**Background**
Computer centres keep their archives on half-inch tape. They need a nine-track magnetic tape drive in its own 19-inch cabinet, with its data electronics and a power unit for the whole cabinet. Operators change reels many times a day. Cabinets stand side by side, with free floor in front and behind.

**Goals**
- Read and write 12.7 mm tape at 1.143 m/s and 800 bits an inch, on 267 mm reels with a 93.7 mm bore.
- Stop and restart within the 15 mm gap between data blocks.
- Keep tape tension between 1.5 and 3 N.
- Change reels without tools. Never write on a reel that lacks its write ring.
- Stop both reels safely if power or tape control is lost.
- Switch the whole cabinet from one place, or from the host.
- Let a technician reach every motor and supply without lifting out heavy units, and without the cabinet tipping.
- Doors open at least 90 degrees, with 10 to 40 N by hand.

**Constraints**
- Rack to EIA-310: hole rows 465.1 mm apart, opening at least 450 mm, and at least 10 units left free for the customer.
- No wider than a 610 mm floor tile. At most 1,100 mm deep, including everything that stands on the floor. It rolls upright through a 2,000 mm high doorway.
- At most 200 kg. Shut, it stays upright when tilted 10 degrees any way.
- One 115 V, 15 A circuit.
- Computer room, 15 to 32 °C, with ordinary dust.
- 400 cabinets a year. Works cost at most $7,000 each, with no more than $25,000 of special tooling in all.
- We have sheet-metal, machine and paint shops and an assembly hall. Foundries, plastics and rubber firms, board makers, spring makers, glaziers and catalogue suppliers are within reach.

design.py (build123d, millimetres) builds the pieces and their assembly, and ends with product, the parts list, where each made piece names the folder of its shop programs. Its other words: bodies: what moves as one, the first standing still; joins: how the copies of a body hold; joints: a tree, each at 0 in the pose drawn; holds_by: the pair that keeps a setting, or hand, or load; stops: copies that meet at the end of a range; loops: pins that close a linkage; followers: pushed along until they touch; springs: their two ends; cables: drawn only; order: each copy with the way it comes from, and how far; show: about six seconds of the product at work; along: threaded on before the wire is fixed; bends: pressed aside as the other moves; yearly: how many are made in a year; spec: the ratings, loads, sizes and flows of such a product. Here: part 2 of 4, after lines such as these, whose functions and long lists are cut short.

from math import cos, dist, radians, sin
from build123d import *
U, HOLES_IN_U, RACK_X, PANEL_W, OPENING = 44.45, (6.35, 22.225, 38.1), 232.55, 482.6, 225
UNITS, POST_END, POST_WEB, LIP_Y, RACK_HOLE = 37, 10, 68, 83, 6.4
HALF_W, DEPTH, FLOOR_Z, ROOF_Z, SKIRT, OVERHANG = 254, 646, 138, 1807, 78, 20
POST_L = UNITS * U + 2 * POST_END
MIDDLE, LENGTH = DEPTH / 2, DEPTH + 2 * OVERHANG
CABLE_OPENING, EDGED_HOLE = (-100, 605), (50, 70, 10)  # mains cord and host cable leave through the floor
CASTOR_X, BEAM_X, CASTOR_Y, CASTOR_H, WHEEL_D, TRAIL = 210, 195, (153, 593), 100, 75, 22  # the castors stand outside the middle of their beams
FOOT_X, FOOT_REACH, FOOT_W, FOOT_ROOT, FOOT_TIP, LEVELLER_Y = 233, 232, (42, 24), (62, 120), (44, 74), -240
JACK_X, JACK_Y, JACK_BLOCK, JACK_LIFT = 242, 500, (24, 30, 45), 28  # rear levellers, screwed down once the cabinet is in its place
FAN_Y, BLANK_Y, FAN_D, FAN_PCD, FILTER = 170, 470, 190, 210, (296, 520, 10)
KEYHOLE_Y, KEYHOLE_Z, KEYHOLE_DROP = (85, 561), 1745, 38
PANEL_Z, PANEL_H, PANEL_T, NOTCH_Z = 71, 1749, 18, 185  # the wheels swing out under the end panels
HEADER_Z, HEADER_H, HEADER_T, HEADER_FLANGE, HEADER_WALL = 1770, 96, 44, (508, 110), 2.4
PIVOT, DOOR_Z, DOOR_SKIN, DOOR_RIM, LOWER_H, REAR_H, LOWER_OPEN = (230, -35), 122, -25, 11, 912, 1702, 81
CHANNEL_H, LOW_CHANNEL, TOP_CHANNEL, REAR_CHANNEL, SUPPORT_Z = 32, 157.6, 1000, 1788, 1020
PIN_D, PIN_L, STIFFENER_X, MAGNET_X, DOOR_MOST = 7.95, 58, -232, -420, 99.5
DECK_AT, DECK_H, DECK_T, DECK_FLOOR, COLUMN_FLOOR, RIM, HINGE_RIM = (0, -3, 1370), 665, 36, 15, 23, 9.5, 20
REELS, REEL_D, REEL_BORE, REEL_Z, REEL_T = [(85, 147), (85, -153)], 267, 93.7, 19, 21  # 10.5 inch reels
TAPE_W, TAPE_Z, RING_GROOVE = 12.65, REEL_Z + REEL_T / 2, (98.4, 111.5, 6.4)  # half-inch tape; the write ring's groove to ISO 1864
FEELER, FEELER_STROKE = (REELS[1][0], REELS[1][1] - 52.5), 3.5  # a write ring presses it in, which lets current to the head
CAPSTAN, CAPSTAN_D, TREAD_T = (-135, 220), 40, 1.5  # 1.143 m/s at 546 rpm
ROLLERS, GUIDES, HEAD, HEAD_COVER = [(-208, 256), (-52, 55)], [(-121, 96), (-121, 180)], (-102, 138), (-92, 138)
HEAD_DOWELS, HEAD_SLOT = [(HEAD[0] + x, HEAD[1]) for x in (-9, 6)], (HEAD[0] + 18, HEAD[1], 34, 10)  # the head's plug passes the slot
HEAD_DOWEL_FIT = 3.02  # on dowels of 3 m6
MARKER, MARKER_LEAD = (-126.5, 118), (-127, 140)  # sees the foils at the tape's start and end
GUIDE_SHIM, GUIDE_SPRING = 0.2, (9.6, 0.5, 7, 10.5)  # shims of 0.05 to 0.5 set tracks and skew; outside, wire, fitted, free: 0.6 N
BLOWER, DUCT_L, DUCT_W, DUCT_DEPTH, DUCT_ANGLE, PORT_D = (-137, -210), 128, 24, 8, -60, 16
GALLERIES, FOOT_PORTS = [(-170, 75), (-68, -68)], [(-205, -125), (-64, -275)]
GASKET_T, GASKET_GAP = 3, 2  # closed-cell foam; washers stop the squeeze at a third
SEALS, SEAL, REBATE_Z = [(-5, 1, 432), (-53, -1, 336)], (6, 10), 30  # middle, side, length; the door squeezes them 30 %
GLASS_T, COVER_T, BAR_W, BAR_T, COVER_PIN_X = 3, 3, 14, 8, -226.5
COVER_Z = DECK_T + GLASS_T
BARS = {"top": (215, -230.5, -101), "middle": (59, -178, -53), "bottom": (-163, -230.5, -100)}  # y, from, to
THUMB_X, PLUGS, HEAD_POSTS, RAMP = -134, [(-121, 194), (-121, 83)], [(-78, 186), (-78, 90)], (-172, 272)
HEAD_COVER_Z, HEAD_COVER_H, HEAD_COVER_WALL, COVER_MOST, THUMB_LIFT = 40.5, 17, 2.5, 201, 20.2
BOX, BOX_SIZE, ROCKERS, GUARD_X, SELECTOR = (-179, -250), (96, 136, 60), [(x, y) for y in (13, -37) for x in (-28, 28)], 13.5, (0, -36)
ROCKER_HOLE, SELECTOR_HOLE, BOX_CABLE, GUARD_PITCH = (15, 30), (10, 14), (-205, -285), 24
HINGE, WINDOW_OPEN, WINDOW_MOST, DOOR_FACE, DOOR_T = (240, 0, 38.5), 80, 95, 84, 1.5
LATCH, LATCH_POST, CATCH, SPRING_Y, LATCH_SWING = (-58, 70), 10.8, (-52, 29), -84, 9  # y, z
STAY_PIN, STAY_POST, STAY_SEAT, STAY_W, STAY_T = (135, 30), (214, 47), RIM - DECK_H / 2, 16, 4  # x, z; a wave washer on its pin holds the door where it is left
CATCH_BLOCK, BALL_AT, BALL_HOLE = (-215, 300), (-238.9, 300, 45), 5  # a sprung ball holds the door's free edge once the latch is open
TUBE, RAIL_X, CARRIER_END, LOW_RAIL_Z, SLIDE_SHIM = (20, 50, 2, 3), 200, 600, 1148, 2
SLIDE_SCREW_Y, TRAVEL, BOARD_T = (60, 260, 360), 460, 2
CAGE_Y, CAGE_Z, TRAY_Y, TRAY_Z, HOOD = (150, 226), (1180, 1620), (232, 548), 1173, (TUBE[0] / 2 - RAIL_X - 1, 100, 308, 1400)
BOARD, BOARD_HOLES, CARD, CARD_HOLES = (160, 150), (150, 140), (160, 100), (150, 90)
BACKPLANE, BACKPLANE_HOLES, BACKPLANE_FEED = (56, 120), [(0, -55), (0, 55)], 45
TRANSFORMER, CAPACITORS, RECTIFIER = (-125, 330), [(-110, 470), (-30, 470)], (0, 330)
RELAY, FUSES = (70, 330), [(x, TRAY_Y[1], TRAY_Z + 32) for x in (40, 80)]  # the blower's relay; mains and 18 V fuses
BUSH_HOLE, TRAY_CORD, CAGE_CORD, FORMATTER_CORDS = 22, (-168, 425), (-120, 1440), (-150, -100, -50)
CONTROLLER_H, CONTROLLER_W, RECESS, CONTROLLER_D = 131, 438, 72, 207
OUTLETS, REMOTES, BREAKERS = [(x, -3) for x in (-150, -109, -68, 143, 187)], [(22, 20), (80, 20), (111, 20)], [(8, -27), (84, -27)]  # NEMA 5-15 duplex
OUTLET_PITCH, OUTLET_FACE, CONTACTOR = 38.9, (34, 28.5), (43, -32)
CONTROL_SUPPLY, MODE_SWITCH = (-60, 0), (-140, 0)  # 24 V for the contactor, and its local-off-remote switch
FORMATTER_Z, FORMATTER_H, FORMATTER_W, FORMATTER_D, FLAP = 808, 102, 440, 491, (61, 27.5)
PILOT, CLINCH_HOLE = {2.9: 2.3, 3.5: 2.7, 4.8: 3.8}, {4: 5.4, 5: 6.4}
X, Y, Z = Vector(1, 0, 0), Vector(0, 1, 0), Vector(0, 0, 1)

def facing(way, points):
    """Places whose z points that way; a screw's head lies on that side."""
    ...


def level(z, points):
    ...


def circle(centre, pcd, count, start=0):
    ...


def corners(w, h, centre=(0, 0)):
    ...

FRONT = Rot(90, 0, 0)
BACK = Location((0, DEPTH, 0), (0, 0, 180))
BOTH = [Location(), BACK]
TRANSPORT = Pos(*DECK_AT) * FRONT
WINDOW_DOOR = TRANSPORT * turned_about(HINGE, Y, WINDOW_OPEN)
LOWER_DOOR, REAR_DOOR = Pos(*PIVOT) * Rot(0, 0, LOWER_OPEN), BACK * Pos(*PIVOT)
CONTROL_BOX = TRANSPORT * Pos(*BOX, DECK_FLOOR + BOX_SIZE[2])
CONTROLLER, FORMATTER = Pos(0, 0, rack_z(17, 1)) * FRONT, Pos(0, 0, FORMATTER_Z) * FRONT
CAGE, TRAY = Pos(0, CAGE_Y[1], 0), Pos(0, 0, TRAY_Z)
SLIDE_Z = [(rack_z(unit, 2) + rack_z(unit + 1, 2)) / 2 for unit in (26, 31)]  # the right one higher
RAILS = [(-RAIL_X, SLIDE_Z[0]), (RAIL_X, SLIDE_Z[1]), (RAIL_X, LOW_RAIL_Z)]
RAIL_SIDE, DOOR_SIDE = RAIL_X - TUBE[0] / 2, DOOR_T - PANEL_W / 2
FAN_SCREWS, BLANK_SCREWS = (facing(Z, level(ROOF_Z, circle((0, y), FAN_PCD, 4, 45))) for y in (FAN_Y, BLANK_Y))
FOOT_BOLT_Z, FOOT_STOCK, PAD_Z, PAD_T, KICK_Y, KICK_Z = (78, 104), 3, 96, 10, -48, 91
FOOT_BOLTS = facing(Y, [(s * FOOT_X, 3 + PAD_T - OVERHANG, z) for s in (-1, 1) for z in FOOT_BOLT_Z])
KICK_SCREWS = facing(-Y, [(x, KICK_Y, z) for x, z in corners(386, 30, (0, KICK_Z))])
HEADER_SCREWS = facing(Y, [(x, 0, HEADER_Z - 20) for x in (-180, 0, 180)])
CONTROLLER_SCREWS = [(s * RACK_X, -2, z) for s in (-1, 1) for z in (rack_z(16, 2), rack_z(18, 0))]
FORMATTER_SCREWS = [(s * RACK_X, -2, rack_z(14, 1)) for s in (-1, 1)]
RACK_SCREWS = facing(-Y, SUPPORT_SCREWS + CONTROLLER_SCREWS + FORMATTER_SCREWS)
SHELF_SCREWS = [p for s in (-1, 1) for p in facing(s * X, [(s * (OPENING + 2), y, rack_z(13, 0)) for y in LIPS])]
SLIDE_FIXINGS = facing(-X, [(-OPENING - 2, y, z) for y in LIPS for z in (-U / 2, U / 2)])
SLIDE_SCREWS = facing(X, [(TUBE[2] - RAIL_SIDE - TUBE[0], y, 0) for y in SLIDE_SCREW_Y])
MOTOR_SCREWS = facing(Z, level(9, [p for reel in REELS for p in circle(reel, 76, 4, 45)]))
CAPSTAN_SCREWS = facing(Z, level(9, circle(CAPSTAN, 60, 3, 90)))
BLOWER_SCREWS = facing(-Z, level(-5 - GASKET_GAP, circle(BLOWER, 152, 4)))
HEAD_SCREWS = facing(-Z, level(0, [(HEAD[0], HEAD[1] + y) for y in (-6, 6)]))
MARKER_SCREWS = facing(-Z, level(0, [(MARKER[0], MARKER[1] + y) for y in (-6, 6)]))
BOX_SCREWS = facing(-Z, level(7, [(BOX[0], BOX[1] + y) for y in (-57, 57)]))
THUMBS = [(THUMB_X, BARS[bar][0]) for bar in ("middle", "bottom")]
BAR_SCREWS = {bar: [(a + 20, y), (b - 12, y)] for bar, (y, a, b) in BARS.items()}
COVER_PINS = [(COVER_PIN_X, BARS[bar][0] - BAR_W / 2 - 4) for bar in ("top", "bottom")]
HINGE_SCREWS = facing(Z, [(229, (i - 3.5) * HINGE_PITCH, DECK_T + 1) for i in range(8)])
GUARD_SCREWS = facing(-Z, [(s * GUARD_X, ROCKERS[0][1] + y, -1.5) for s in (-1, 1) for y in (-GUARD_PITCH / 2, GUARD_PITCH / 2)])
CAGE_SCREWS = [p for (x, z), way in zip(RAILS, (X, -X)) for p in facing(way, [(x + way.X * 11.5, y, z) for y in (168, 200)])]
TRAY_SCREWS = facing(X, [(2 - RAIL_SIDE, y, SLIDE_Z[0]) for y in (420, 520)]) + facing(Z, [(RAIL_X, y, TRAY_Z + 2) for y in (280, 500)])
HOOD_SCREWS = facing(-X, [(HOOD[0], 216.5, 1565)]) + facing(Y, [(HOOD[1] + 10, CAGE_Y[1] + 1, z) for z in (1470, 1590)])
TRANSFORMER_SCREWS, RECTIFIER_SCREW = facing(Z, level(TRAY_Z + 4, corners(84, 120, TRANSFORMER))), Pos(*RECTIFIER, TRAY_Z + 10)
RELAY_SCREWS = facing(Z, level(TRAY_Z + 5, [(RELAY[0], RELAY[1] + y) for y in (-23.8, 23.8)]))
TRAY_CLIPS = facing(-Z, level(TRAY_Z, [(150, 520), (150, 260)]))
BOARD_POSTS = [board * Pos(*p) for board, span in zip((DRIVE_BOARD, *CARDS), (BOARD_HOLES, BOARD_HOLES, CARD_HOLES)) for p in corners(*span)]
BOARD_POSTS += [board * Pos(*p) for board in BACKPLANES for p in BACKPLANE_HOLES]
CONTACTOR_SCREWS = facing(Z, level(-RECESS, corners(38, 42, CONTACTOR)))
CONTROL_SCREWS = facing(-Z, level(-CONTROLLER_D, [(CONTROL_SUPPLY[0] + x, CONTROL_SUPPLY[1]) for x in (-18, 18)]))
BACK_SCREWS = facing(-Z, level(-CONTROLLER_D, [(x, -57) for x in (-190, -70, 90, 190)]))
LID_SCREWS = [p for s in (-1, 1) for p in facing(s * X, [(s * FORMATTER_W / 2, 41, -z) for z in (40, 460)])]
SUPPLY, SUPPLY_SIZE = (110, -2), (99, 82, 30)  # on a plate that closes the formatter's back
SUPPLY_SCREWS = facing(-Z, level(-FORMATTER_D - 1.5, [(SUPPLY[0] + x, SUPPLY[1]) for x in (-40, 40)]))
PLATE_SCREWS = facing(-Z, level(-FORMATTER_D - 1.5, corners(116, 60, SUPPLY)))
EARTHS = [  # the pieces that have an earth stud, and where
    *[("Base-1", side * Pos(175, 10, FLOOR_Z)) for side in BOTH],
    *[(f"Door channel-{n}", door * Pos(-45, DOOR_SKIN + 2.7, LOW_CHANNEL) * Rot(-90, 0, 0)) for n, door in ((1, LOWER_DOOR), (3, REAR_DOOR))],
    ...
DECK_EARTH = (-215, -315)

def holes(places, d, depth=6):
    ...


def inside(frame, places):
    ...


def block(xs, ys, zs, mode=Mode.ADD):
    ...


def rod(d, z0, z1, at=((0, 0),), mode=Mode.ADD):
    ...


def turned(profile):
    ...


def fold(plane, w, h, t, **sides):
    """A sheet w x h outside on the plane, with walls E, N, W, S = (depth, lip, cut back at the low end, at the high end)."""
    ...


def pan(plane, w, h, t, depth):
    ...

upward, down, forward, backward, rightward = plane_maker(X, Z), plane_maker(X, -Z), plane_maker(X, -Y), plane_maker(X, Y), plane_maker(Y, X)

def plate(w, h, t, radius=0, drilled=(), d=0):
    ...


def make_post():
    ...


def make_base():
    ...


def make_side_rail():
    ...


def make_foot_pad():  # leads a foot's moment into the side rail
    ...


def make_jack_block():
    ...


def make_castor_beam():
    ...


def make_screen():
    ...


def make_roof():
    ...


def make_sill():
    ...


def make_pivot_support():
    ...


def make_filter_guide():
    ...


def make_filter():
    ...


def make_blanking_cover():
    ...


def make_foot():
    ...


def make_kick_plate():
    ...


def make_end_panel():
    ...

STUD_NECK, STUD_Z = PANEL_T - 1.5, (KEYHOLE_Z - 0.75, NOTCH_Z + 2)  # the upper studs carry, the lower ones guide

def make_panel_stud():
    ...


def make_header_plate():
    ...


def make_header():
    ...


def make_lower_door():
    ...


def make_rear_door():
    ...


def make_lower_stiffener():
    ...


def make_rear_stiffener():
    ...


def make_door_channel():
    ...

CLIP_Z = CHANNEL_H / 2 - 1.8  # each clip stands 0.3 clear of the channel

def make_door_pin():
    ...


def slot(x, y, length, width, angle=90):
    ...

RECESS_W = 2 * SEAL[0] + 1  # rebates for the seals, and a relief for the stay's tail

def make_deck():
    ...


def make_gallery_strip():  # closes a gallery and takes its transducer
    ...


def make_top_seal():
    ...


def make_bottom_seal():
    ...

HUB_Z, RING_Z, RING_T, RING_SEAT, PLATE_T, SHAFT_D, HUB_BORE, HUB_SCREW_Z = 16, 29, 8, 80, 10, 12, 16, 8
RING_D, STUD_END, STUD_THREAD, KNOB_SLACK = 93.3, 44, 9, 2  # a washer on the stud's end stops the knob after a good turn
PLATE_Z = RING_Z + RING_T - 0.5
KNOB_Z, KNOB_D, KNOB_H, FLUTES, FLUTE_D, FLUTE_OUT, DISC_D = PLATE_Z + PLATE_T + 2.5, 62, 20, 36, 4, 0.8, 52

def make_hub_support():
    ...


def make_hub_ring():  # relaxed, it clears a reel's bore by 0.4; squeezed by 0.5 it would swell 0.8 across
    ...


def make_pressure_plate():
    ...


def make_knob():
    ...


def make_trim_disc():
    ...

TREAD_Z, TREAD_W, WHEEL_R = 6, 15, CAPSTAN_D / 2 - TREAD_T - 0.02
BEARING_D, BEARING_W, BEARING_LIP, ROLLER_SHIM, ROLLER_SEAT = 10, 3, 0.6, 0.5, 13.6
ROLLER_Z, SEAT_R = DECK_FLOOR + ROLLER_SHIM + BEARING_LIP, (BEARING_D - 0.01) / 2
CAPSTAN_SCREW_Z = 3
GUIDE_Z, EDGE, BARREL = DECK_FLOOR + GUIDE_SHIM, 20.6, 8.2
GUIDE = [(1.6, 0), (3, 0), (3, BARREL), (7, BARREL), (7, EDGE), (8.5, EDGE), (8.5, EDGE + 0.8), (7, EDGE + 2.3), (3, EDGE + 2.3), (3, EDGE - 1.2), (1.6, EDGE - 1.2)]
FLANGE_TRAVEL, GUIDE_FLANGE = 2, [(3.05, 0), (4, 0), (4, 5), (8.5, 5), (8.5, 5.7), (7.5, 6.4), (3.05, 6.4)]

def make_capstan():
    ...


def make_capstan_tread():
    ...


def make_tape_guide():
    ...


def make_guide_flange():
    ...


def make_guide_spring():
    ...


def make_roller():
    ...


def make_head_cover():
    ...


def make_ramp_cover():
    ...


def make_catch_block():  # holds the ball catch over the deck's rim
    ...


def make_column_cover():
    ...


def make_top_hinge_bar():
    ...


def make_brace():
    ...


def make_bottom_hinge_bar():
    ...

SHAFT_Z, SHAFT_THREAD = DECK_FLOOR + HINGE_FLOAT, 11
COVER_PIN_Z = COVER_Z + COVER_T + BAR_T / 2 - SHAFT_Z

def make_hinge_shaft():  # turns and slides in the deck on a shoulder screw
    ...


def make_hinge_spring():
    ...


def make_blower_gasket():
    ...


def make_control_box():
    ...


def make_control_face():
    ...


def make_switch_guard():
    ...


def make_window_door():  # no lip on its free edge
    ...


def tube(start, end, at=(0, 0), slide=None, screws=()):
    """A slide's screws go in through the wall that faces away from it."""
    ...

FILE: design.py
def make_left_rail():
    return tube(2, CARRIER_END, RAILS[0], -1, CAGE_SCREWS[:2] + TRAY_SCREWS[:2])


def make_top_rail():
    return tube(2, CARRIER_END - TUBE[1], RAILS[1], 1, CAGE_SCREWS[2:])


def make_bottom_rail():
    return tube(2, CARRIER_END - TUBE[1], RAILS[2], None, TRAY_SCREWS[2:])

def make_upright():
    return tube(0, SLIDE_Z[1] - LOW_RAIL_Z + TUBE[1])


def make_cross_member():
    return tube(-RAIL_SIDE, RAIL_SIDE)


def make_rail_foot():
    return plate(26, 96, 5, 2, [(-3, -38), (-3, 38)], 6.6)


def make_slide_shim():  # 1 to 3 thick, chosen to suit the welded frames
    return plate(22, U + 16, SLIDE_SHIM, 2, [(0, -U / 2), (0, U / 2)], 5.5)


def make_logic_cage():
    depth = CAGE_Y[1] - CAGE_Y[0]
    with BuildPart() as cage:
        add(pan(forward(0, 0, sum(CAGE_Z) / 2), 2 * RAIL_SIDE, CAGE_Z[1] - CAGE_Z[0], 1.5, depth))
        holes(inside(CAGE, CAGE_SCREWS), 5.5)
        holes(inside(CAGE, HOOD_SCREWS), PILOT[3.5], 3)
        holes(inside(CAGE, BOARD_POSTS[:8] + BOARD_POSTS[12:]), 4.2, 9)
        holes(facing(Y, [(CAGE_CORD[0], 0, CAGE_CORD[1])]), BUSH_HOLE)
    return cage.part


def make_regulator_cover():
    left, right, back, low = HOOD
    depth, high = back - CAGE_Y[1], CAGE_Z[1]
    with BuildPart() as cover:
        add(fold(forward((left + right) / 2, depth, (low + high) / 2), right - left, high - low, 1, N=(depth,), E=(depth, -18), W=(depth + 14, 0, 96)))
        holes(inside(CAGE, HOOD_SCREWS), 4, 3)
        with BuildSketch(forward((left + right) / 2, depth, (low + high) / 2)):
            with GridLocations(60, 16, 4, 10):
                SlotOverall(44, 5)
        extrude(amount=1, mode=Mode.SUBTRACT)
    return cover.part


def make_supply_tray():
    front, back = TRAY_Y
    right = RAIL_X + TUBE[0] / 2
    with BuildPart() as tray:
        add(fold(upward((right - RAIL_SIDE) / 2, (front + back) / 2), right + RAIL_SIDE, back - front, 2, W=(SLIDE_Z[0] + 20 - TRAY_Z, 0, 146), N=(60, 0, 0, 24), S=(16, 0, 0, 24)))
        holes(inside(TRAY, TRAY_SCREWS), 5.5)
        holes(inside(TRAY, TRANSFORMER_SCREWS), CLINCH_HOLE[5])
        holes([TRAY_CORD], BUSH_HOLE)
        holes([RECTIFIER], CLINCH_HOLE[4])
        holes(CAPACITORS, 9)
        holes(inside(TRAY, RELAY_SCREWS), PILOT[3.5])
        holes(inside(TRAY, TRAY_CLIPS), RACK_HOLE)
        holes(inside(TRAY, facing(Y, FUSES)), 16)
    return tray.part


def make_drive_board():
    return plate(*BOARD, BOARD_T, 0, corners(*BOARD_HOLES), 3.2)


def make_logic_card():
    return plate(*BOARD, BOARD_T, 0, corners(*BOARD_HOLES), 3.2)


def make_formatter_card():
    return plate(*CARD, BOARD_T, 0, corners(*CARD_HOLES), 3.2)


def make_backplane():
    return plate(*BACKPLANE, BOARD_T, 0, BACKPLANE_HOLES, 3.2)


# ---- Power controller
INLET = (150, 0)


def outlet_faces(play):
    with BuildSketch() as faces:
        with Locations((0, -OUTLET_PITCH / 2), (0, OUTLET_PITCH / 2)):
            Circle(OUTLET_FACE[0] / 2 + play)
        with Locations((0, 0)):
            Rectangle(40, OUTLET_PITCH + OUTLET_FACE[1] + 2 * play, mode=Mode.INTERSECT)
            Rectangle(40, OUTLET_PITCH - OUTLET_FACE[1] - 2 * play, mode=Mode.SUBTRACT)
    return faces.sketch


def make_controller_chassis():
    depth = CONTROLLER_D - RECESS
    with BuildPart() as chassis:
        add(fold(down(z=-RECESS), CONTROLLER_W, CONTROLLER_H, 1.5, E=(16,), W=(16,), N=(depth - 1.5, 14), S=(depth - 35,)))
        with BuildSketch(upward(z=-RECESS)):
            with Locations(*OUTLETS):
                add(outlet_faces(0.35))
                Circle(2)
            with Locations(*REMOTES):
                Rectangle(11, 24)
            with Locations(*BREAKERS):
                Circle(8)
        extrude(amount=2, both=True, mode=Mode.SUBTRACT)
        holes(CONTACTOR_SCREWS, 4.5)
        holes(BACK_SCREWS, PILOT[3.5])
        block((CONTACTOR[0] - 27, CONTACTOR[0] + 27), (-60.5, -51), (-CONTROLLER_D, 4 - CONTROLLER_D), Mode.SUBTRACT)  # the contactor goes in past the lip
    return chassis.part


def make_controller_cheek():
    side = CONTROLLER_W / 2
    with BuildPart() as cheek:
        add(fold(rightward(side, 0, (2 - CONTROLLER_D) / 2), CONTROLLER_H, CONTROLLER_D + 2, 2, N=(PANEL_W / 2 - side,)))
        with BuildSketch(Plane((side, 0, -RECESS / 2 - 3), x_dir=Z, z_dir=X)):
            RectangleRounded(*EDGED_HOLE)
        extrude(amount=3, both=True, mode=Mode.SUBTRACT)
        holes(inside(CONTROLLER, facing(Y, CONTROLLER_SCREWS[2:])), 6)
    return cheek.part


def make_controller_back():  # its lip closes the top
    with BuildPart() as back:
        add(fold(Plane.XY.offset(-CONTROLLER_D), CONTROLLER_W, CONTROLLER_H - 4, 1.5, E=(20,), W=(20,), N=(40,)))
        holes(BACK_SCREWS, 4)
        holes([(OUTLETS[4][0], 0, -CONTROLLER_D)], BUSH_HOLE)
        with Locations((*INLET, -CONTROLLER_D)):
            Box(32, 24, 6, mode=Mode.SUBTRACT)
        with Locations((*MODE_SWITCH, -CONTROLLER_D)):
            Box(*ROCKER_HOLE, 6, mode=Mode.SUBTRACT)
        holes(CONTROL_SCREWS, 4.5)
    return back.part


# ---- Formatter
FORMATTER_SOCKET = (128, 28)

def make_formatter_front():
    with BuildPart() as front:
        add(plate(PANEL_W, FORMATTER_H, 2, 3))
        with BuildSketch():
            with Locations(*[(x, z - FORMATTER_Z) for x, _, z in FORMATTER_SCREWS]):
                SlotOverall(26, 7)
            with Locations(*[(s * PANEL_W / 2, FORMATTER_H / 2) for s in (-1, 1)]):
                RectangleRounded(36, 16, 3)
            with Locations((-113, 0)):
                with GridLocations(98, 8, 2, 10):
                    SlotOverall(84, 3)
            with Locations(FORMATTER_SOCKET):
                Rectangle(11, 24)
        extrude(amount=2, mode=Mode.SUBTRACT)
    return front.part


def make_formatter_bezel():
    with BuildPart() as bezel:
        with BuildSketch():
            RectangleRounded(FORMATTER_W - 2, FORMATTER_H, 3)
            with Locations((-113, 0)):
                RectangleRounded(198, 84, 4, mode=Mode.SUBTRACT)
            with Locations((-13, 2), (-13, -27)):
                RectangleRounded(12, 16, 3)
            with BuildSketch(mode=Mode.SUBTRACT) as window:
                Polygon((3, -42), (184, -42), (184, -6), (194, 2), (194, 44), (104, 44), (104, 8), (18, 8), (18, 44), (3, 44), align=None)
                fillet(window.vertices(), 3)
        extrude(amount=4)
        holes([(FLAP[0] + 3, FLAP[1] - 10)], 4)
    return bezel.part


def make_formatter_flap():
    return plate(93, 47, 1.5, 1, [(3, -10)], 4.5)


def make_formatter_chassis():
    with BuildPart() as chassis:
        add(fold(backward(0, -FORMATTER_H / 2, -FORMATTER_D / 2), FORMATTER_W, FORMATTER_D, 1.5, E=(FORMATTER_H - 1,), W=(FORMATTER_H - 1,), N=(FORMATTER_H - 3,)))
        holes(LID_SCREWS, 4)
        holes(PLATE_SCREWS, PILOT[3.5])
        with Locations((*SUPPLY, -FORMATTER_D)):
            Box(SUPPLY_SIZE[0] + 4, SUPPLY_SIZE[1] + 4, 6, mode=Mode.SUBTRACT)
        holes(inside(FORMATTER, BOARD_POSTS[8:12]), 4.2, 9)
        holes([(x, 0, -FORMATTER_D) for x in FORMATTER_CORDS], BUSH_HOLE)
    return chassis.part


def make_supply_plate():  # brings the supply out with it
    x, y = SUPPLY
    with BuildPart() as part:
        block((x - 65, x + 65), (y - 46, y + 46), (-FORMATTER_D - 1.5, -FORMATTER_D))
        holes(SUPPLY_SCREWS, 4.5)
        holes(PLATE_SCREWS, 4)
    return part.part


def make_formatter_lid():
    with BuildPart() as lid:
        add(fold(forward(0, FORMATTER_H / 2, -FORMATTER_D / 2 - 3), FORMATTER_W - 3, FORMATTER_D - 6, 1.5, E=(18, 0, 4), W=(18, 0, 4)))
        holes(LID_SCREWS, PILOT[3.5])
    return lid.part


def make_shelf_rail():
    with BuildPart() as rail:
        add(fold(rightward(-OPENING, MIDDLE, -17), DEPTH - 2 * POST_WEB - 8, 34, 2, N=(26,)))
        holes(inside(Pos(0, 0, FORMATTER_Z - FORMATTER_H / 2), SHELF_SCREWS[:2]), CLINCH_HOLE[5])
    return rail.part


# ---- Bought parts
HEADS = {"ISO7045": {3: (5.6, 2.4), 3.5: (7, 2.6), 4: (8, 3.1), 5: (9.5, 3.7)}, "ISO4762": {3: (5.5, 3), 4: (7, 4), 5: (8.5, 5), 6: (10, 6), 8: (13, 8)},
         "ISO7380": {3: (5.7, 1.65), 5: (9.5, 2.75)}, "TAPPING": {2.9: (5.5, 2.4), 3.5: (6.6, 2.9), 4.8: (9.1, 4)}}


def screw(standard, d, length):
    head, high = HEADS[standard][d]
    crown = 0.45 if standard == "ISO4762" else 0.3
    return turned([(0, -length), (d / 2, -length), (d / 2, 0), (head / 2, 0), (head / 2, high * 0.4), (head * crown, high), (0, high)])


def ring(bore, d, high, z=0):
    return turned([(bore / 2, z), (d / 2, z), (d / 2, z + high), (bore / 2, z + high)])


def pin(d, length, z=0):
    return turned([(0, z), (d / 2, z), (d / 2, z + length), (0, z + length)])

def make_clinch_nut(d):
    shank, body = CLINCH_HOLE[d] / 2, {4: 7.9, 5: 8.7}[d] / 2
    return turned([(d / 2, -0.9), (shank, -0.9), (shank, 0), (body, 0), (body, 2), (d / 2, 2)])


def make_grooved_pin():  # its three ridges are drawn as a swell all round
    return turned([(0, 0), (2.04, 0), (2.04, 7), (1.99, 8), (1.99, 18), (0, 18)])


def make_earth_stud():
    return turned([(0, 0), (5.5, 0), (5.5, 0.8), (2, 0.8), (2, 8), (0, 8)])


def toothed(fastener):
    """With its captive toothed washer."""
    with BuildPart() as part:
        add(ring(4, 8.5, 0.5))
        add(fastener.moved(Pos(0, 0, 0.5)))
    return part.part


def make_nut(d, flats, high):
    with BuildPart() as nut:
        with BuildSketch():
            RegularPolygon(flats / 2, 6, major_radius=False)
            Circle(d / 2, mode=Mode.SUBTRACT)
        extrude(amount=high)
    return nut.part


def make_clip(groove, d):
    with BuildPart() as clip:
        add(ring(groove, d, 0.7))
        block((0, d), (-0.42 * groove, 0.42 * groove), (0, 1), Mode.SUBTRACT)
    return clip.part


def shoulder_screw(d, length, shoulder, grip, head, high):
    return turned([(0, -length), (d / 2, -length), (d / 2, 0), (shoulder / 2, 0), (shoulder / 2, grip), (head / 2, grip), (head / 2, grip + high), (0, grip + high)])


def make_bearing_outer():  # with its balls and shields
    r, top = BEARING_D / 2, BEARING_W
    return turned([(3.73, 0.2), (4.4, 0.2), (4.4, 0), (5.6, 0), (5.6, BEARING_LIP), (r, BEARING_LIP), (r, top), (4.4, top), (4.4, top - 0.2), (3.73, top - 0.2)])


def make_thumb_screw():
    with BuildPart() as thumb:
        add(turned([(0, -20), (2.5, -20), (2.5, -14), (1.9, -14), (1.9, 0), (5.5, 0), (5.5, 6), (4.5, 7), (0, 7)]))
        block((-0.6, 0.6), (-6, 6), (5, 7), Mode.SUBTRACT)
    return thumb.part


def make_flap_fastener():
    with BuildPart() as fastener:
        add(plate(13, 13, 4, 2))
        rod(4, -5, 0)
    return fastener.part


def make_castor():
    return turned([(0, -12), (8, -12), (8, -8), (30, -8), (30, 0), (6, 0), (6, 16), (0, 16)])


def make_castor_fork():
    with BuildPart() as fork:
        add(ring(16.1, 60, 9.95, -18))
        with BuildSketch(Plane.YZ):
            Polygon((-24, -18), (28, -18), (TRAIL + 10, WHEEL_D / 2 - CASTOR_H - 9), (TRAIL - 10, WHEEL_D / 2 - CASTOR_H - 9), align=None)
        extrude(amount=17, both=True)
        block((-14, 14), (-40, 60), (-CASTOR_H, -18), Mode.SUBTRACT)
        with Locations((0, TRAIL, WHEEL_D / 2 - CASTOR_H)):
            Cylinder(5, 38, rotation=(0, 90, 0))
    return fork.part


def make_wheel():
    with BuildPart() as wheel:
        Cylinder(WHEEL_D / 2, 27)
        fillet(wheel.edges().filter_by(GeomType.CIRCLE), 6)
        Hole(5.05)
    return wheel.part


def make_leveller(d=8, high=56):
    return turned([(0, 0), (14, 0), (15, 2), (15, 9), (16, 9), (16, 19), (12, 24), (d / 2 + 2, 25), (d / 2, 27), (d / 2, high), (0, high)])


def make_fan():
    with BuildPart() as fan:
        add(turned([(FAN_D / 2, 0), (113, 0), (113, -5), (100, -5), (100, -98), (FAN_D / 2, -98)]))
        holes(circle((0, 0), FAN_PCD, 4, 45), 4)
        rod(80, -98, 0)
        with Locations((0, 0, -50)), PolarLocations(63, 5):
            Box(56, 48, 2, rotation=(35, 0, 0))
        for z in (-96.5, -1.5):
            with Locations((0, 0, z)):
                Box(FAN_D + 4, 4, 3)
                Box(4, FAN_D + 4, 3)
            for d in range(96, FAN_D - 8, 16):
                add(ring(d, d + 4, 2, z - 1))
    return fan.part


def make_motor(d, length, spigot, shaft, threads, size):
    with BuildPart() as motor:
        add(turned([(0, -length), (d / 2 - 12, -length), (d / 2 - 12, 25 - length), (d / 2, 25 - length), (d / 2, 0), (spigot / 2 - 0.02, 0), (spigot / 2 - 0.02, 3), (0, 3)]))
        Hole(shaft / 2 + 0.03, 41)
        holes(threads, size, 13)
    return motor.part


def make_shaft(d, tip):
    with BuildPart() as shaft:
        rod(d - 0.03, -40, tip)
        chamfer(shaft.edges().sort_by(Axis.Z)[-1], d / 8)
        block((d / 2 - 0.5, d), (-d, d), (HUB_Z, tip), Mode.SUBTRACT)
    return shaft.part


def make_reel():
    r, bore, (inner, outer, deep) = REEL_D / 2, REEL_BORE / 2, RING_GROOVE
    groove = [(inner / 2, 0), (inner / 2, deep), (outer / 2, deep), (outer / 2, 0)]
    return turned([(bore, 0), *groove, (70, 0), (70, 1.7), (r, 1.7), (r, 3.7), (65, 3.7), (65, 17.3), (r, 17.3), (r, 19.3), (70, 19.3),
                   (70, REEL_T), (64, REEL_T), (62, 19.3), (55, 19.3), (53, REEL_T), (bore, REEL_T)])


def make_ring_switch():
    return turned([(0, -24), (6, -24), (6, 0), (4, 0), (4, 14), (2.05, 14), (2.05, 10), (3, 10), (3, 8 - FEELER_STROKE), (0, 8 - FEELER_STROKE)])


def make_feeler():
    with BuildPart() as feeler:
        rod(5.9, 8 - FEELER_STROKE, 10 - FEELER_STROKE)
        rod(4, 10 - FEELER_STROKE, REEL_Z - 1)
        with Locations((0, 0, REEL_Z - 1.5)):
            Sphere(1.5)
    return feeler.part


def make_head():
    with BuildPart() as head:
        block((-16.5, 10), (-12, 12), (0, 22))
        fillet(head.edges().filter_by(Axis.Z).group_by(Axis.X)[0], 11)
        holes(inside(Pos(*HEAD), HEAD_SCREWS), 3, 8)
        first, second = [(x - HEAD[0], y - HEAD[1]) for x, y in HEAD_DOWELS]  # a round hole and a slot slip over the dowels
        holes([first], HEAD_DOWEL_FIT, 8)
        extrude(slot(*second, 0.5, HEAD_DOWEL_FIT, 0), 8, mode=Mode.SUBTRACT)
    return head.part


def make_head_post():
    high = HEAD_COVER_Z + HEAD_COVER_H - HEAD_COVER_WALL - DECK_FLOOR
    return turned([(0, -8), (2, -8), (2, 0), (4, 0), (4, high), (2, high), (2, high - 10), (0, high - 10)])


def make_blower():
    with BuildPart() as blower:
        add(turned([(0, -135), (42, -135), (42, -65), (66, -60), (66, -5), (85, -5), (85, 0), (18, 0), (18, -30), (0, -30)]))
        holes(inside(Pos(*BLOWER, -GASKET_GAP), BLOWER_SCREWS), 5.5)
        holes(facing(Y, [(0, -40, -25)]), 20, 30)
    return blower.part


def make_pressure_switch(tabs=(-4, 4)):
    with BuildPart() as switch:
        add(turned([(0, -20), (11, -20), (11, 0), (2.5, 0), (2.5, 8), (1, 8), (1, -5), (0, -5)]))
        with Locations(*[(x, 0, -24) for x in tabs]):
            Box(0.8, 5, 8)
    return switch.part


def snap_in(w, h, panel, depth):
    """The body behind a panel of that thickness, with a barb at each end."""
    with BuildPart() as body:
        block((0.05 - w / 2, w / 2 - 0.05), (0.05 - h / 2, h / 2 - 0.05), (-depth, 0))
        with BuildSketch(Plane.YZ):
            Polygon((-h / 2 - 0.5, -panel), (-h / 2 + 0.1, -panel - 5), (h / 2 - 0.1, -panel - 5), (h / 2 + 0.5, -panel), align=None)
        extrude(amount=w / 4, both=True)
        add(plate(w + 3, h + 4, 2, 1))
    return body.part


def make_rocker():
    with BuildPart() as rocker:
        add(snap_in(*ROCKER_HOLE, 1.5, 22))
        with BuildSketch(Plane.YZ):
            Polygon((-14, 2), (14, 2), (13, 9), (0, 5), (-13, 4), align=None)
        extrude(amount=7, both=True)
    return rocker.part


def make_selector():
    with BuildPart() as selector:
        add(snap_in(*SELECTOR_HOLE, 1.5, 25))
        block((-3, 3), (-2.5, 2.5), (2, 3))
    return selector.part


def make_socket(w, h, panel):
    with BuildPart() as socket:
        add(snap_in(w, h, panel, 14))
        block((-w / 2, w / 2), (-h / 2, h / 2), (2, 11))
        holes([(0, y, 11) for y in (-7, 0, 7)], 4, 8)
    return socket.part


def make_breaker(panel=1.5):
    return turned([(0, -30), (7.95, -30), (7.95, -7), (8.4, -panel), (7.95, -panel), (7.95, 0), (11, 0), (11, 4), (8, 5), (8, 9), (5, 9), (5, 14), (0, 14)])


def make_outlet():
    with BuildPart() as outlet:
        block((-18, 18), (-40, 40), (-24, -1.5))
        extrude(outlet_faces(0).moved(Pos(0, 0, -1.5)), 4.5)
        with Locations(*level(3, corners(12.7, OUTLET_PITCH, (0, 3)))):
            Box(1.45, 7.5, 34, mode=Mode.SUBTRACT)
        holes([(0, s * OUTLET_PITCH / 2 - 8.9, 3) for s in (-1, 1)], 4.8, 20)
        Hole(1.75, 10)
    return outlet.part


def make_plug():
    with BuildPart() as plug:
        add(turned([(0, 0), (14, 0), (14, 18), (8, 26), (5, 30), (0, 30)]))
        with Locations((-6.35, 3, -8), (6.35, 3, -8)):
            Box(1.5, 6.35, 16)
        rod(4.75, -19, 0, [(0, -8.9)])
    return plug.part


def make_edging(panel):
    w, h, r = EDGED_HOLE
    with BuildPart() as edging:
        with Locations((0, 0, -1.5)):
            add(plate(w + 7, h + 7, panel + 3, r + 3.5))
        add(plate(w + 9, h + 9, panel), mode=Mode.SUBTRACT)
        add(plate(w, h, panel, r))
        with Locations((0, 0, -2)):
            add(plate(w - 4, h - 4, panel + 4, r - 2), mode=Mode.SUBTRACT)
    return edging.part


def make_bush(panel):
    r = BUSH_HOLE / 2
    return turned([(7, -panel - 5), (r - 1, -panel - 5), (r + 0.5, -panel), (r - 0.05, -panel), (r - 0.05, 0), (r + 2, 0), (r + 2, 3), (7, 3)])


def make_unit(w, h, high, threads, d):
    """A closed unit on z = 0 with tapped holes in its base."""
    with BuildPart() as unit:
        add(plate(w, h, high, 2))
        holes(threads, d, 10)
    return unit.part


def make_transformer():
    with BuildPart() as transformer:
        add(plate(104, 134, 2, 3, corners(84, 120), 5.5))
        block((-55, 55), (-28, 28), (2, 100))
        with Locations((0, 0, 14)):
            add(plate(70, 104, 74, 14))
    return transformer.part


def make_capacitor():
    with BuildPart() as can:
        rod(65, 0, 105)
        rod(8, -12, 0)
        rod(10, 105, 111, [(-14, 0), (14, 0)])
    return can.part


def make_terminal_cap():
    with BuildPart() as cap:
        rod(68, 85, 120)
        rod(65, 85, 105, mode=Mode.SUBTRACT)
        rod(58, 105, 118.5, mode=Mode.SUBTRACT)
        holes([(-14, 0, 120), (14, 0, 120)], 7)
    return cap.part


def make_relay():
    with BuildPart() as relay:
        add(plate(45, 58, 3, 2, [(0, -23.8), (0, 23.8)], 4.3))
        add(plate(45, 36, 28, 2))
    return relay.part


def make_cable_clip():
    r = RACK_HOLE / 2
    with BuildPart() as clip:
        add(turned([(0, -6), (r - 1, -6), (r + 0.4, -2), (r - 0.05, -2), (r - 0.05, 0), (6, 0), (6, 2), (0, 2)]))
        with Locations(Location((0, 0, 7), (90, 0, 0))):
            add(ring(9, 12, 8, -4))
    return clip.part


def make_magnet():
    with BuildPart() as magnet:
        block((-25, 25), (0, -DOOR_SKIN - 1.2 - 13), (-6, 6))
        with Locations((-9, 11, 0), (9, 11, 0)):
            Box(2, 2, 12, mode=Mode.SUBTRACT)
    return magnet.part


def make_ball_catch():  # drawn with its ball pressed in
    return turned([(0, -16), (4, -16), (4, 0), (2.4, 0), (0, 0.3)])


def make_hinge_leaf(fixed):
    """A continuous hinge: the knuckles of one leaf alternate with the other's on the fixed leaf's pin."""
    x, _, z = HINGE
    with BuildPart() as leaf:
        if fixed:
            block((222, x), (-320, 320), (DECK_T, DECK_T + 1))
            holes(HINGE_SCREWS, 4.8)
        else:
            block((-DOOR_SIDE - 1, -DOOR_SIDE), (-320, 320), (z, z + 20))
        knuckles = [Location((x, -310 + 20 * i, z), (90, 0, 0)) for i in range(32)]
        with Locations(*knuckles[not fixed::2]):
            Cylinder(2.5, 19.8)
        with Locations(*knuckles[fixed::2]):
            Cylinder(3, 20.2, mode=Mode.SUBTRACT)
        with Locations(HINGE):
            Cylinder(1.2 if fixed else 1.25, 640, rotation=(90, 0, 0), mode=Mode.ADD if fixed else Mode.SUBTRACT)
    return leaf.part


def make_slide(fixed):
    """The left slide: a lug of the fixed member ends the travel in the moving member's groove."""
    x = SLIDE_SHIM - OPENING  # its middle member and its locks are left out
    with BuildPart() as member:
        if fixed:
            block((x, x + 12), (4, 578), (-42.5, 42.5))
            block((x + 4, x + 10), (4, 574), (-39.5, 39.5), Mode.SUBTRACT)
            block((x + 10, x + 12), (4, 574), (-32, 32), Mode.SUBTRACT)
            block((x + 4, x + 6), (20, 30), (6, 14))
            holes(SLIDE_FIXINGS, 5, SLIDE_SHIM + 6.1)
            with BuildSketch(Plane.YZ.offset(x)):
                with Locations((170, -13)):
                    SlotOverall(92, 20)
            extrude(amount=4, mode=Mode.SUBTRACT)
        else:
            block((x + 4.1, x + 9.9), (4, 574), (-39.45, 39.45))
            block((x + 9.9, x + 13), (4, 574), (-30, 30))
            block((x, x + 6.2), (4, 30 + TRAVEL), (5.5, 14.5), Mode.SUBTRACT)
            for z in (-U / 2, U / 2):  # lanes clear the ends of the track's screws, whatever the shim
                block((x, x + 5.6), (4, 574), (z - 3.5, z + 3.5), Mode.SUBTRACT)
            holes(SLIDE_SCREWS, 5, 30)
    return member.part


if __name__ == "__main__":
    REEL_AT = [TRANSPORT * Pos(*p) for p in REELS]
    CASTORS = [Pos(s * CASTOR_X, y, CASTOR_H) for s in (-1, 1) for y in CASTOR_Y]
    PANELS = [side * Pos(-HALF_W - 2 - PANEL_T, MIDDLE, 0) for side in BOTH]
    CHANNELS = [LOWER_DOOR * Pos(0, 0, z) for z in (LOW_CHANNEL, TOP_CHANNEL)] + [REAR_DOOR * Pos(0, 0, z) for z in (LOW_CHANNEL, REAR_CHANNEL)]
    FLIP, ALONG_X, STAY_SEAT_AT = Rot(0, 180, 0), Rot(0, 90, 0), Location((STAY_PIN[0], STAY_SEAT, STAY_PIN[1]), (-90, 0, 0))
    BEARINGS = [Pos(*p, ROLLER_Z) * end * Pos(0, 0, -BEARING_LIP) for p in ROLLERS for end in (Location(), Pos(0, 0, ROLLER_SEAT) * FLIP)]
    SKIN, LATCH_X, SEAL_Y = DOOR_FACE - DOOR_T, DOOR_SIDE + LATCH_POST, (RECESS_W - SEAL[0]) / 2 - STAY_SEAT
    pan3, pan4, tapping, thick_tapping = screw("ISO7045", 3, 6), screw("ISO7045", 4, 6), screw("TAPPING", 3.5, 9.5), screw("TAPPING", 4.8, 9.5)
    post, beam, nut, sill, guide, foot, panel, stud = make_post(), make_castor_beam(), make_nut(12, 19, 10), make_sill(), make_filter_guide(), make_foot(), make_end_panel(), make_panel_stud()
    pan5, clinch4, clinch5, grooved_pin, socket = screw("ISO7045", 5, 8), make_clinch_nut(4), make_clinch_nut(5), make_grooved_pin(), make_socket(11, 24, 1.5)

    def put(part, places, frame=Location()):
        return [frame * (p if isinstance(p, Location) else Pos(*p)) * part for p in places]

    def behind(screws, grip):
        return [p * Pos(0, 0, -grip) * FLIP for p in screws]

    assembly = Compound(children=[
        Pos(0, 0, FLOOR_Z) * make_base(),  # Base-1
        *put(post, [side * Pos(0, 0, FLOOR_Z + POST_L / 2) * turn * Pos(-HALF_W, 0) for side in BOTH for turn in (Location(), FLIP)]),  # Post

        *put(make_side_rail(), [side * Pos(0, 0, FLOOR_Z) for side in BOTH]),  # Side rail
        *put(make_foot_pad(), [Pos(s * FOOT_X, 3 + PAD_T - OVERHANG, PAD_Z) * FRONT for s in (-1, 1)]),  # Foot pad
        Pos(*CABLE_OPENING, FLOOR_Z - 3) * make_edging(3),  # Floor edging-1
        *put(make_earth_stud(), [p for _, p in EARTHS]),  # Earth stud
        *put(toothed(make_nut(4, 7, 3.2)), [p * Pos(0, 0, 0.8) for _, p in EARTHS]),  # Earth nut
        *put(beam, [Pos(s * BEAM_X, sum(CASTOR_Y) / 2, CASTOR_H) * Rot(0, 0, 90 - 90 * s) for s in (-1, 1)]),  # Castor beam
        *put(nut, [p * Pos(0, 0, 3) for p in CASTORS]),  # Weld nut
        Pos(0, MIDDLE, FLOOR_Z - 21) * make_screen(),  # Screen-1
        Pos(0, 0, ROOF_Z) * make_roof(),  # Roof-1
        *put(sill, [Pos(0, 0, FLOOR_Z), BACK * Pos(0, 0, FLOOR_Z), BACK * Pos(0, 0, ROOF_Z + 2) * FLIP]),  # Sill
        *put(guide, [side * Pos(-FILTER[0] / 2 - 2, MIDDLE, ROOF_Z) for side in BOTH]),  # Filter guide
        Pos(0, MIDDLE, ROOF_Z) * make_filter(),  # Filter-1
        Pos(0, FAN_Y, ROOF_Z - 2) * make_fan(),  # Fan-1
        Pos(0, BLANK_Y, ROOF_Z - 4) * make_blanking_cover(),  # Blanking cover-1
        *put(pan4, FAN_SCREWS + BLANK_SCREWS),  # Roof screw
        *put(clinch4, behind(BLANK_SCREWS, 4)),  # Roof nut
        *put(make_castor(), CASTORS),  # Castor
        *put(make_castor_fork(), CASTORS),  # Castor fork
        *put(make_wheel(), [p * Pos(0, TRAIL, WHEEL_D / 2 - CASTOR_H) * ALONG_X for p in CASTORS]),  # Wheel
        *put(foot, [(s * FOOT_X, -OVERHANG) for s in (-1, 1)]),  # Foot
        *put(screw("ISO4762", 8, 25), FOOT_BOLTS),  # Foot bolt
        *put(make_leveller(), [(s * FOOT_X, LEVELLER_Y) for s in (-1, 1)]),  # Leveller
        *put(make_jack_block(), [(s * JACK_X, JACK_Y, FLOOR_Z - 3 - JACK_BLOCK[2]) for s in (-1, 1)]),  # Jack block
        *put(make_leveller(12, 105), [(s * JACK_X, JACK_Y, JACK_LIFT) for s in (-1, 1)]),  # Rear leveller
        Pos(0, 0, KICK_Z) * make_kick_plate(),  # Kick plate-1
        *put(ring(5.3, 10, -KICK_Y - OVERHANG - 2), [p * Pos(0, 0, KICK_Y + OVERHANG) for p in KICK_SCREWS]),  # Kick spacer
        *put(screw("ISO7045", 5, 35), KICK_SCREWS),  # Kick screw
        *put(clinch5, behind(KICK_SCREWS, 3 - KICK_Y - OVERHANG)),  # Kick nut
        *put(panel, [p * rightward(z=PANEL_Z + PANEL_H / 2).location for p in PANELS]),  # End panel
        *put(stud, [p * Pos(1.2, y - MIDDLE, z) * ALONG_X for p in PANELS for y in KEYHOLE_Y for z in STUD_Z]),  # Panel stud
        Pos(0, -2, HEADER_Z - 3) * FRONT * make_header_plate(),  # Header plate-1
        Pos(0, -4, HEADER_Z) * FRONT * make_header(),  # Header-1
        *put(pan4, HEADER_SCREWS),  # Header screw
        *put(clinch4, behind(HEADER_SCREWS, 4)),  # Header nut
        *put(clinch5, behind(RACK_SCREWS, 4)),  # Rack nut
        *put(pan5, RACK_SCREWS),  # Rack screw

        Pos(0, 0, SUPPORT_Z) * make_pivot_support(),  # Pivot support-1

        LOWER_DOOR * backward(-PIVOT[0], DOOR_SKIN, DOOR_Z + LOWER_H / 2).location * make_lower_door(),  # Lower door-1
        REAR_DOOR * backward(-PIVOT[0], DOOR_SKIN, DOOR_Z + REAR_H / 2).location * make_rear_door(),  # Rear door-1
        LOWER_DOOR * forward(STIFFENER_X, DOOR_SKIN + 13.2, (LOW_CHANNEL + TOP_CHANNEL) / 2).location * make_lower_stiffener(),  # Lower stiffener-1
        REAR_DOOR * forward(STIFFENER_X, DOOR_SKIN + 13.2, (LOW_CHANNEL + REAR_CHANNEL) / 2).location * make_rear_stiffener(),  # Rear stiffener-1
        *put(make_door_channel(), CHANNELS),  # Door channel
        *put(make_door_pin(), CHANNELS),  # Door pin
        *put(make_clip(6, 12), [p * Pos(0, 0, z) for p in CHANNELS for z in (-CLIP_Z, CLIP_Z - 0.7)]),  # Pin clip
        *put(ring(8.4, 16, 1.6), [p * Pos(0, 0, z) for p, z in zip(CHANNELS, (-CHANNEL_H / 2 - 1.6, CHANNEL_H / 2) * 2)]),  # Door washer
        *put(make_magnet(), [p * Pos(MAGNET_X, DOOR_SKIN + 1.2, up) for p, up in zip(CHANNELS, (-23, 24, -23, 24))]),  # Magnet

        TRANSPORT * make_deck(),  # Deck-1
        TRANSPORT * Pos(SEALS[0][0], SEAL_Y, REBATE_Z) * make_top_seal(),  # Top seal-1
        TRANSPORT * Pos(SEALS[1][0], -SEAL_Y, REBATE_Z) * make_bottom_seal(),  # Bottom seal-1
        *put(pin(10, 3, -3), [(s * (RACK_X + 2), y) for s in (-1, 1) for y in (-281, 281)], TRANSPORT),  # Bumper
        *put(make_motor(90, 140, 30, SHAFT_D, circle((0, 0), 76, 4, 45), 5), REEL_AT),  # Reel motor
        *put(make_shaft(SHAFT_D, HUB_Z + HUB_BORE + 1), REEL_AT),  # Reel shaft
        *put(screw("ISO4762", 5, 20), MOTOR_SCREWS, TRANSPORT),  # Motor screw
        *put(make_hub_support(), [p * Pos(0, 0, HUB_Z) for p in REEL_AT]),  # Hub support
        *put(pin(5, 10, -10), [p * Pos(SHAFT_D / 2 + 9.5, 0, HUB_Z + HUB_SCREW_Z) * ALONG_X for p in REEL_AT]),  # Hub screw
        *put(make_hub_ring(), [p * Pos(0, 0, RING_Z) for p in REEL_AT]),  # Hub ring
        *put(make_pressure_plate(), [p * Pos(0, 0, PLATE_Z) for p in REEL_AT]),  # Pressure plate
        *put(ring(13, 24, 2.5), [p * Pos(0, 0, KNOB_Z - 2.5) for p in REEL_AT]),  # Thrust washer
        *put(make_knob(), [p * Pos(0, 0, KNOB_Z) for p in REEL_AT]),  # Knob
        *put(ring(5.3, 15, 1.2), [p * Pos(0, 0, HUB_Z + STUD_END) for p in REEL_AT]),  # Stop washer
        *put(screw("ISO7380", 5, 8), [p * Pos(0, 0, HUB_Z + STUD_END + 1.2) for p in REEL_AT]),  # Stop screw
        *put(make_trim_disc(), [p * Pos(0, 0, KNOB_Z + KNOB_H - 3) for p in REEL_AT]),  # Trim disc
        REEL_AT[0] * Pos(0, 0, REEL_Z) * make_reel(),  # Take-up reel-1
        REEL_AT[1] * Pos(0, 0, REEL_Z) * make_reel(),  # Supply reel-1
        REEL_AT[1] * Pos(0, 0, TAPE_Z - TAPE_W / 2) * ring(130, 244, TAPE_W),  # Tape-1
        REEL_AT[1] * Pos(0, 0, REEL_Z) * ring(*RING_GROOVE),  # Write ring-1
        TRANSPORT * Pos(*FEELER) * make_ring_switch(),  # Ring switch-1
        TRANSPORT * Pos(*FEELER) * make_feeler(),  # Feeler-1
        TRANSPORT * Pos(*CAPSTAN) * make_motor(76, 100, 20, 6, circle((0, 0), 60, 3, 90), 4),  # Capstan motor-1
        TRANSPORT * Pos(*CAPSTAN) * make_shaft(6, 27),  # Capstan shaft-1
        *put(screw("ISO4762", 4, 16), CAPSTAN_SCREWS, TRANSPORT),  # Capstan motor screw
        TRANSPORT * Pos(*CAPSTAN, HUB_Z) * make_capstan(),  # Capstan-1
        TRANSPORT * Pos(*CAPSTAN, HUB_Z + TREAD_Z) * make_capstan_tread(),  # Capstan tread-1
        TRANSPORT * Pos(CAPSTAN[0] + 8.5, CAPSTAN[1], HUB_Z + CAPSTAN_SCREW_Z) * ALONG_X * pin(3, 6, -6),  # Capstan screw-1
        *put(make_roller(), level(ROLLER_Z, ROLLERS), TRANSPORT),  # Roller
        *put(make_bearing_outer(), BEARINGS, TRANSPORT),  # Bearing outer ring
        *put(ring(6, 7.4, BEARING_W), BEARINGS, TRANSPORT),  # Bearing inner ring
        *put(ring(6, 8, ROLLER_SHIM, -ROLLER_SHIM), BEARINGS, TRANSPORT),  # Roller shim
        *put(shoulder_screw(5, 9.5, 6, 16, 10, 4.5), level(DECK_FLOOR, ROLLERS), TRANSPORT),  # Shoulder screw
        *put(ring(3, 6, GUIDE_SHIM), level(DECK_FLOOR, GUIDES), TRANSPORT),  # Guide shim
        *put(make_tape_guide(), level(GUIDE_Z, GUIDES), TRANSPORT),  # Tape guide
        *put(make_guide_flange(), level(DECK_FLOOR + FLANGE_TRAVEL, GUIDES), TRANSPORT),  # Guide flange
        *put(make_guide_spring(), level(DECK_FLOOR, GUIDES), TRANSPORT),  # Guide spring
        *put(screw("ISO4762", 3, 30), level(GUIDE_Z + GUIDE[-1][1], GUIDES), TRANSPORT),  # Guide screw
        TRANSPORT * Pos(*MARKER, DECK_FLOOR) * make_unit(11, 20, 22, [(0, -6), (0, 6)], 3),  # Marker sensor-1
        *put(screw("ISO4762", 3, 20), MARKER_SCREWS, TRANSPORT),  # Marker screw
        *put(pin(3, 10), level(DECK_FLOOR - 6, HEAD_DOWELS), TRANSPORT),  # Head dowel
        TRANSPORT * Pos(*HEAD, DECK_FLOOR) * make_head(),  # Head-1
        *put(screw("ISO4762", 3, 20), HEAD_SCREWS, TRANSPORT),  # Head screw
        *put(make_head_post(), level(DECK_FLOOR, HEAD_POSTS), TRANSPORT),  # Head post
        TRANSPORT * Pos(*HEAD_COVER, HEAD_COVER_Z) * make_head_cover(),  # Head cover-1
        *put(screw("ISO7045", 4, 10), level(HEAD_COVER_Z + HEAD_COVER_H, HEAD_POSTS), TRANSPORT),  # Head cover screw
        TRANSPORT * Pos(*RAMP, DECK_FLOOR) * make_ramp_cover(),  # Ramp cover-1
        TRANSPORT * Pos(*RAMP) * FLIP * screw("ISO4762", 4, 25),  # Ramp screw-1
        TRANSPORT * Pos(*CATCH_BLOCK, DECK_FLOOR) * make_catch_block(),  # Catch block-1
        TRANSPORT * Pos(*CATCH_BLOCK) * FLIP * screw("ISO4762", 4, 25),  # Catch screw-1
        TRANSPORT * facing(-X, [BALL_AT])[0] * make_ball_catch(),  # Ball catch-1
        TRANSPORT * Pos(*DECK_EARTH) * FLIP * toothed(pan4),  # Earth screw-1
        TRANSPORT * Pos(0, 0, COVER_Z) * make_column_cover(),  # Column cover-1
        TRANSPORT * Pos(-181, 7.5, DECK_T) * plate(80, 365, GLASS_T),  # Left pane-1
        TRANSPORT * Pos(-89, -124, DECK_T) * plate(74, 332, GLASS_T),  # Right pane-1
        TRANSPORT * Pos(0, BARS["top"][0], COVER_Z + COVER_T) * make_top_hinge_bar(),  # Top hinge bar-1
        TRANSPORT * Pos(0, BARS["middle"][0], COVER_Z + COVER_T) * make_brace(),  # Brace-1
        TRANSPORT * Pos(0, BARS["bottom"][0], COVER_Z + COVER_T) * make_bottom_hinge_bar(),  # Bottom hinge bar-1
        *put(turned([(0, -6), (1.5, -6), (1.5, -1.86), (3.35, 0), (0, 0)]), facing(-Z, level(COVER_Z, sum(BAR_SCREWS.values(), []))), TRANSPORT),  # Bar screw
        *put(turned([(0, -5), (2.8, -5), (3.6, -COVER_T), (3.2, -COVER_T), (3.2, 0), (5, 0), (4, 1.5), (0, 1.5)]), level(COVER_Z + COVER_T, PLUGS), TRANSPORT),  # Hole plug
        *put(make_hinge_shaft(), level(SHAFT_Z, COVER_PINS), TRANSPORT),  # Hinge shaft
        *put(shoulder_screw(5, 9.5, 6, 12, 10, 4.5), facing(-Z, level(SHAFT_Z, COVER_PINS)), TRANSPORT),  # Shaft screw
        *put(make_hinge_spring(), level(SHAFT_Z - 12, COVER_PINS), TRANSPORT),  # Hinge spring
        *put(grooved_pin, facing(Y, [(x, y - 4, SHAFT_Z + COVER_PIN_Z) for x, y in COVER_PINS]), TRANSPORT),  # Hinge dowel
        *put(make_thumb_screw(), level(COVER_Z + COVER_T + BAR_T, THUMBS), TRANSPORT),  # Thumb screw
        TRANSPORT * Pos(*BLOWER, -GASKET_T) * make_blower_gasket(),  # Blower gasket-1
        *put(ring(5.3, 10, GASKET_GAP), [p * Pos(0, 0, -5 - GASKET_GAP) for p in BLOWER_SCREWS], TRANSPORT),  # Gasket washer
        TRANSPORT * Pos(*BLOWER, -GASKET_GAP) * make_blower(),  # Blower-1
        *put(screw("ISO4762", 5, 16), BLOWER_SCREWS, TRANSPORT),  # Blower screw
        *put(make_pressure_switch(), FOOT_PORTS, TRANSPORT),  # Pressure switch
        *put(make_gallery_strip(), GALLERIES, TRANSPORT),  # Gallery strip
        *put(make_pressure_switch((-4, 0, 4)), GALLERIES, TRANSPORT),  # Loop transducer
        CONTROL_BOX * make_control_box(),  # Control box-1
        CONTROL_BOX * make_control_face(),  # Control face-1
        *put(make_switch_guard(), [(s * GUARD_X, ROCKERS[0][1], 1.5) for s in (-1, 1)], CONTROL_BOX),  # Switch guard
        *put(screw("TAPPING", 2.9, 9.5), GUARD_SCREWS, CONTROL_BOX),  # Guard screw
        *put(make_rocker(), ROCKERS, CONTROL_BOX),  # Rocker

        CONTROL_BOX * Pos(*SELECTOR) * make_selector(),  # Selector-1
        *put(screw("TAPPING", 3.5, 13), BOX_SCREWS, TRANSPORT),  # Box screw
        TRANSPORT * Pos(-PANEL_W / 2, *CATCH) * ALONG_X * grooved_pin,  # Catch pin-1

        TRANSPORT * make_hinge_leaf(True),  # Deck leaf-1
        WINDOW_DOOR * make_hinge_leaf(False),  # Door leaf-1
        *put(pan4, HINGE_SCREWS, TRANSPORT),  # Hinge screw
        WINDOW_DOOR * make_window_door(),  # Window door-1
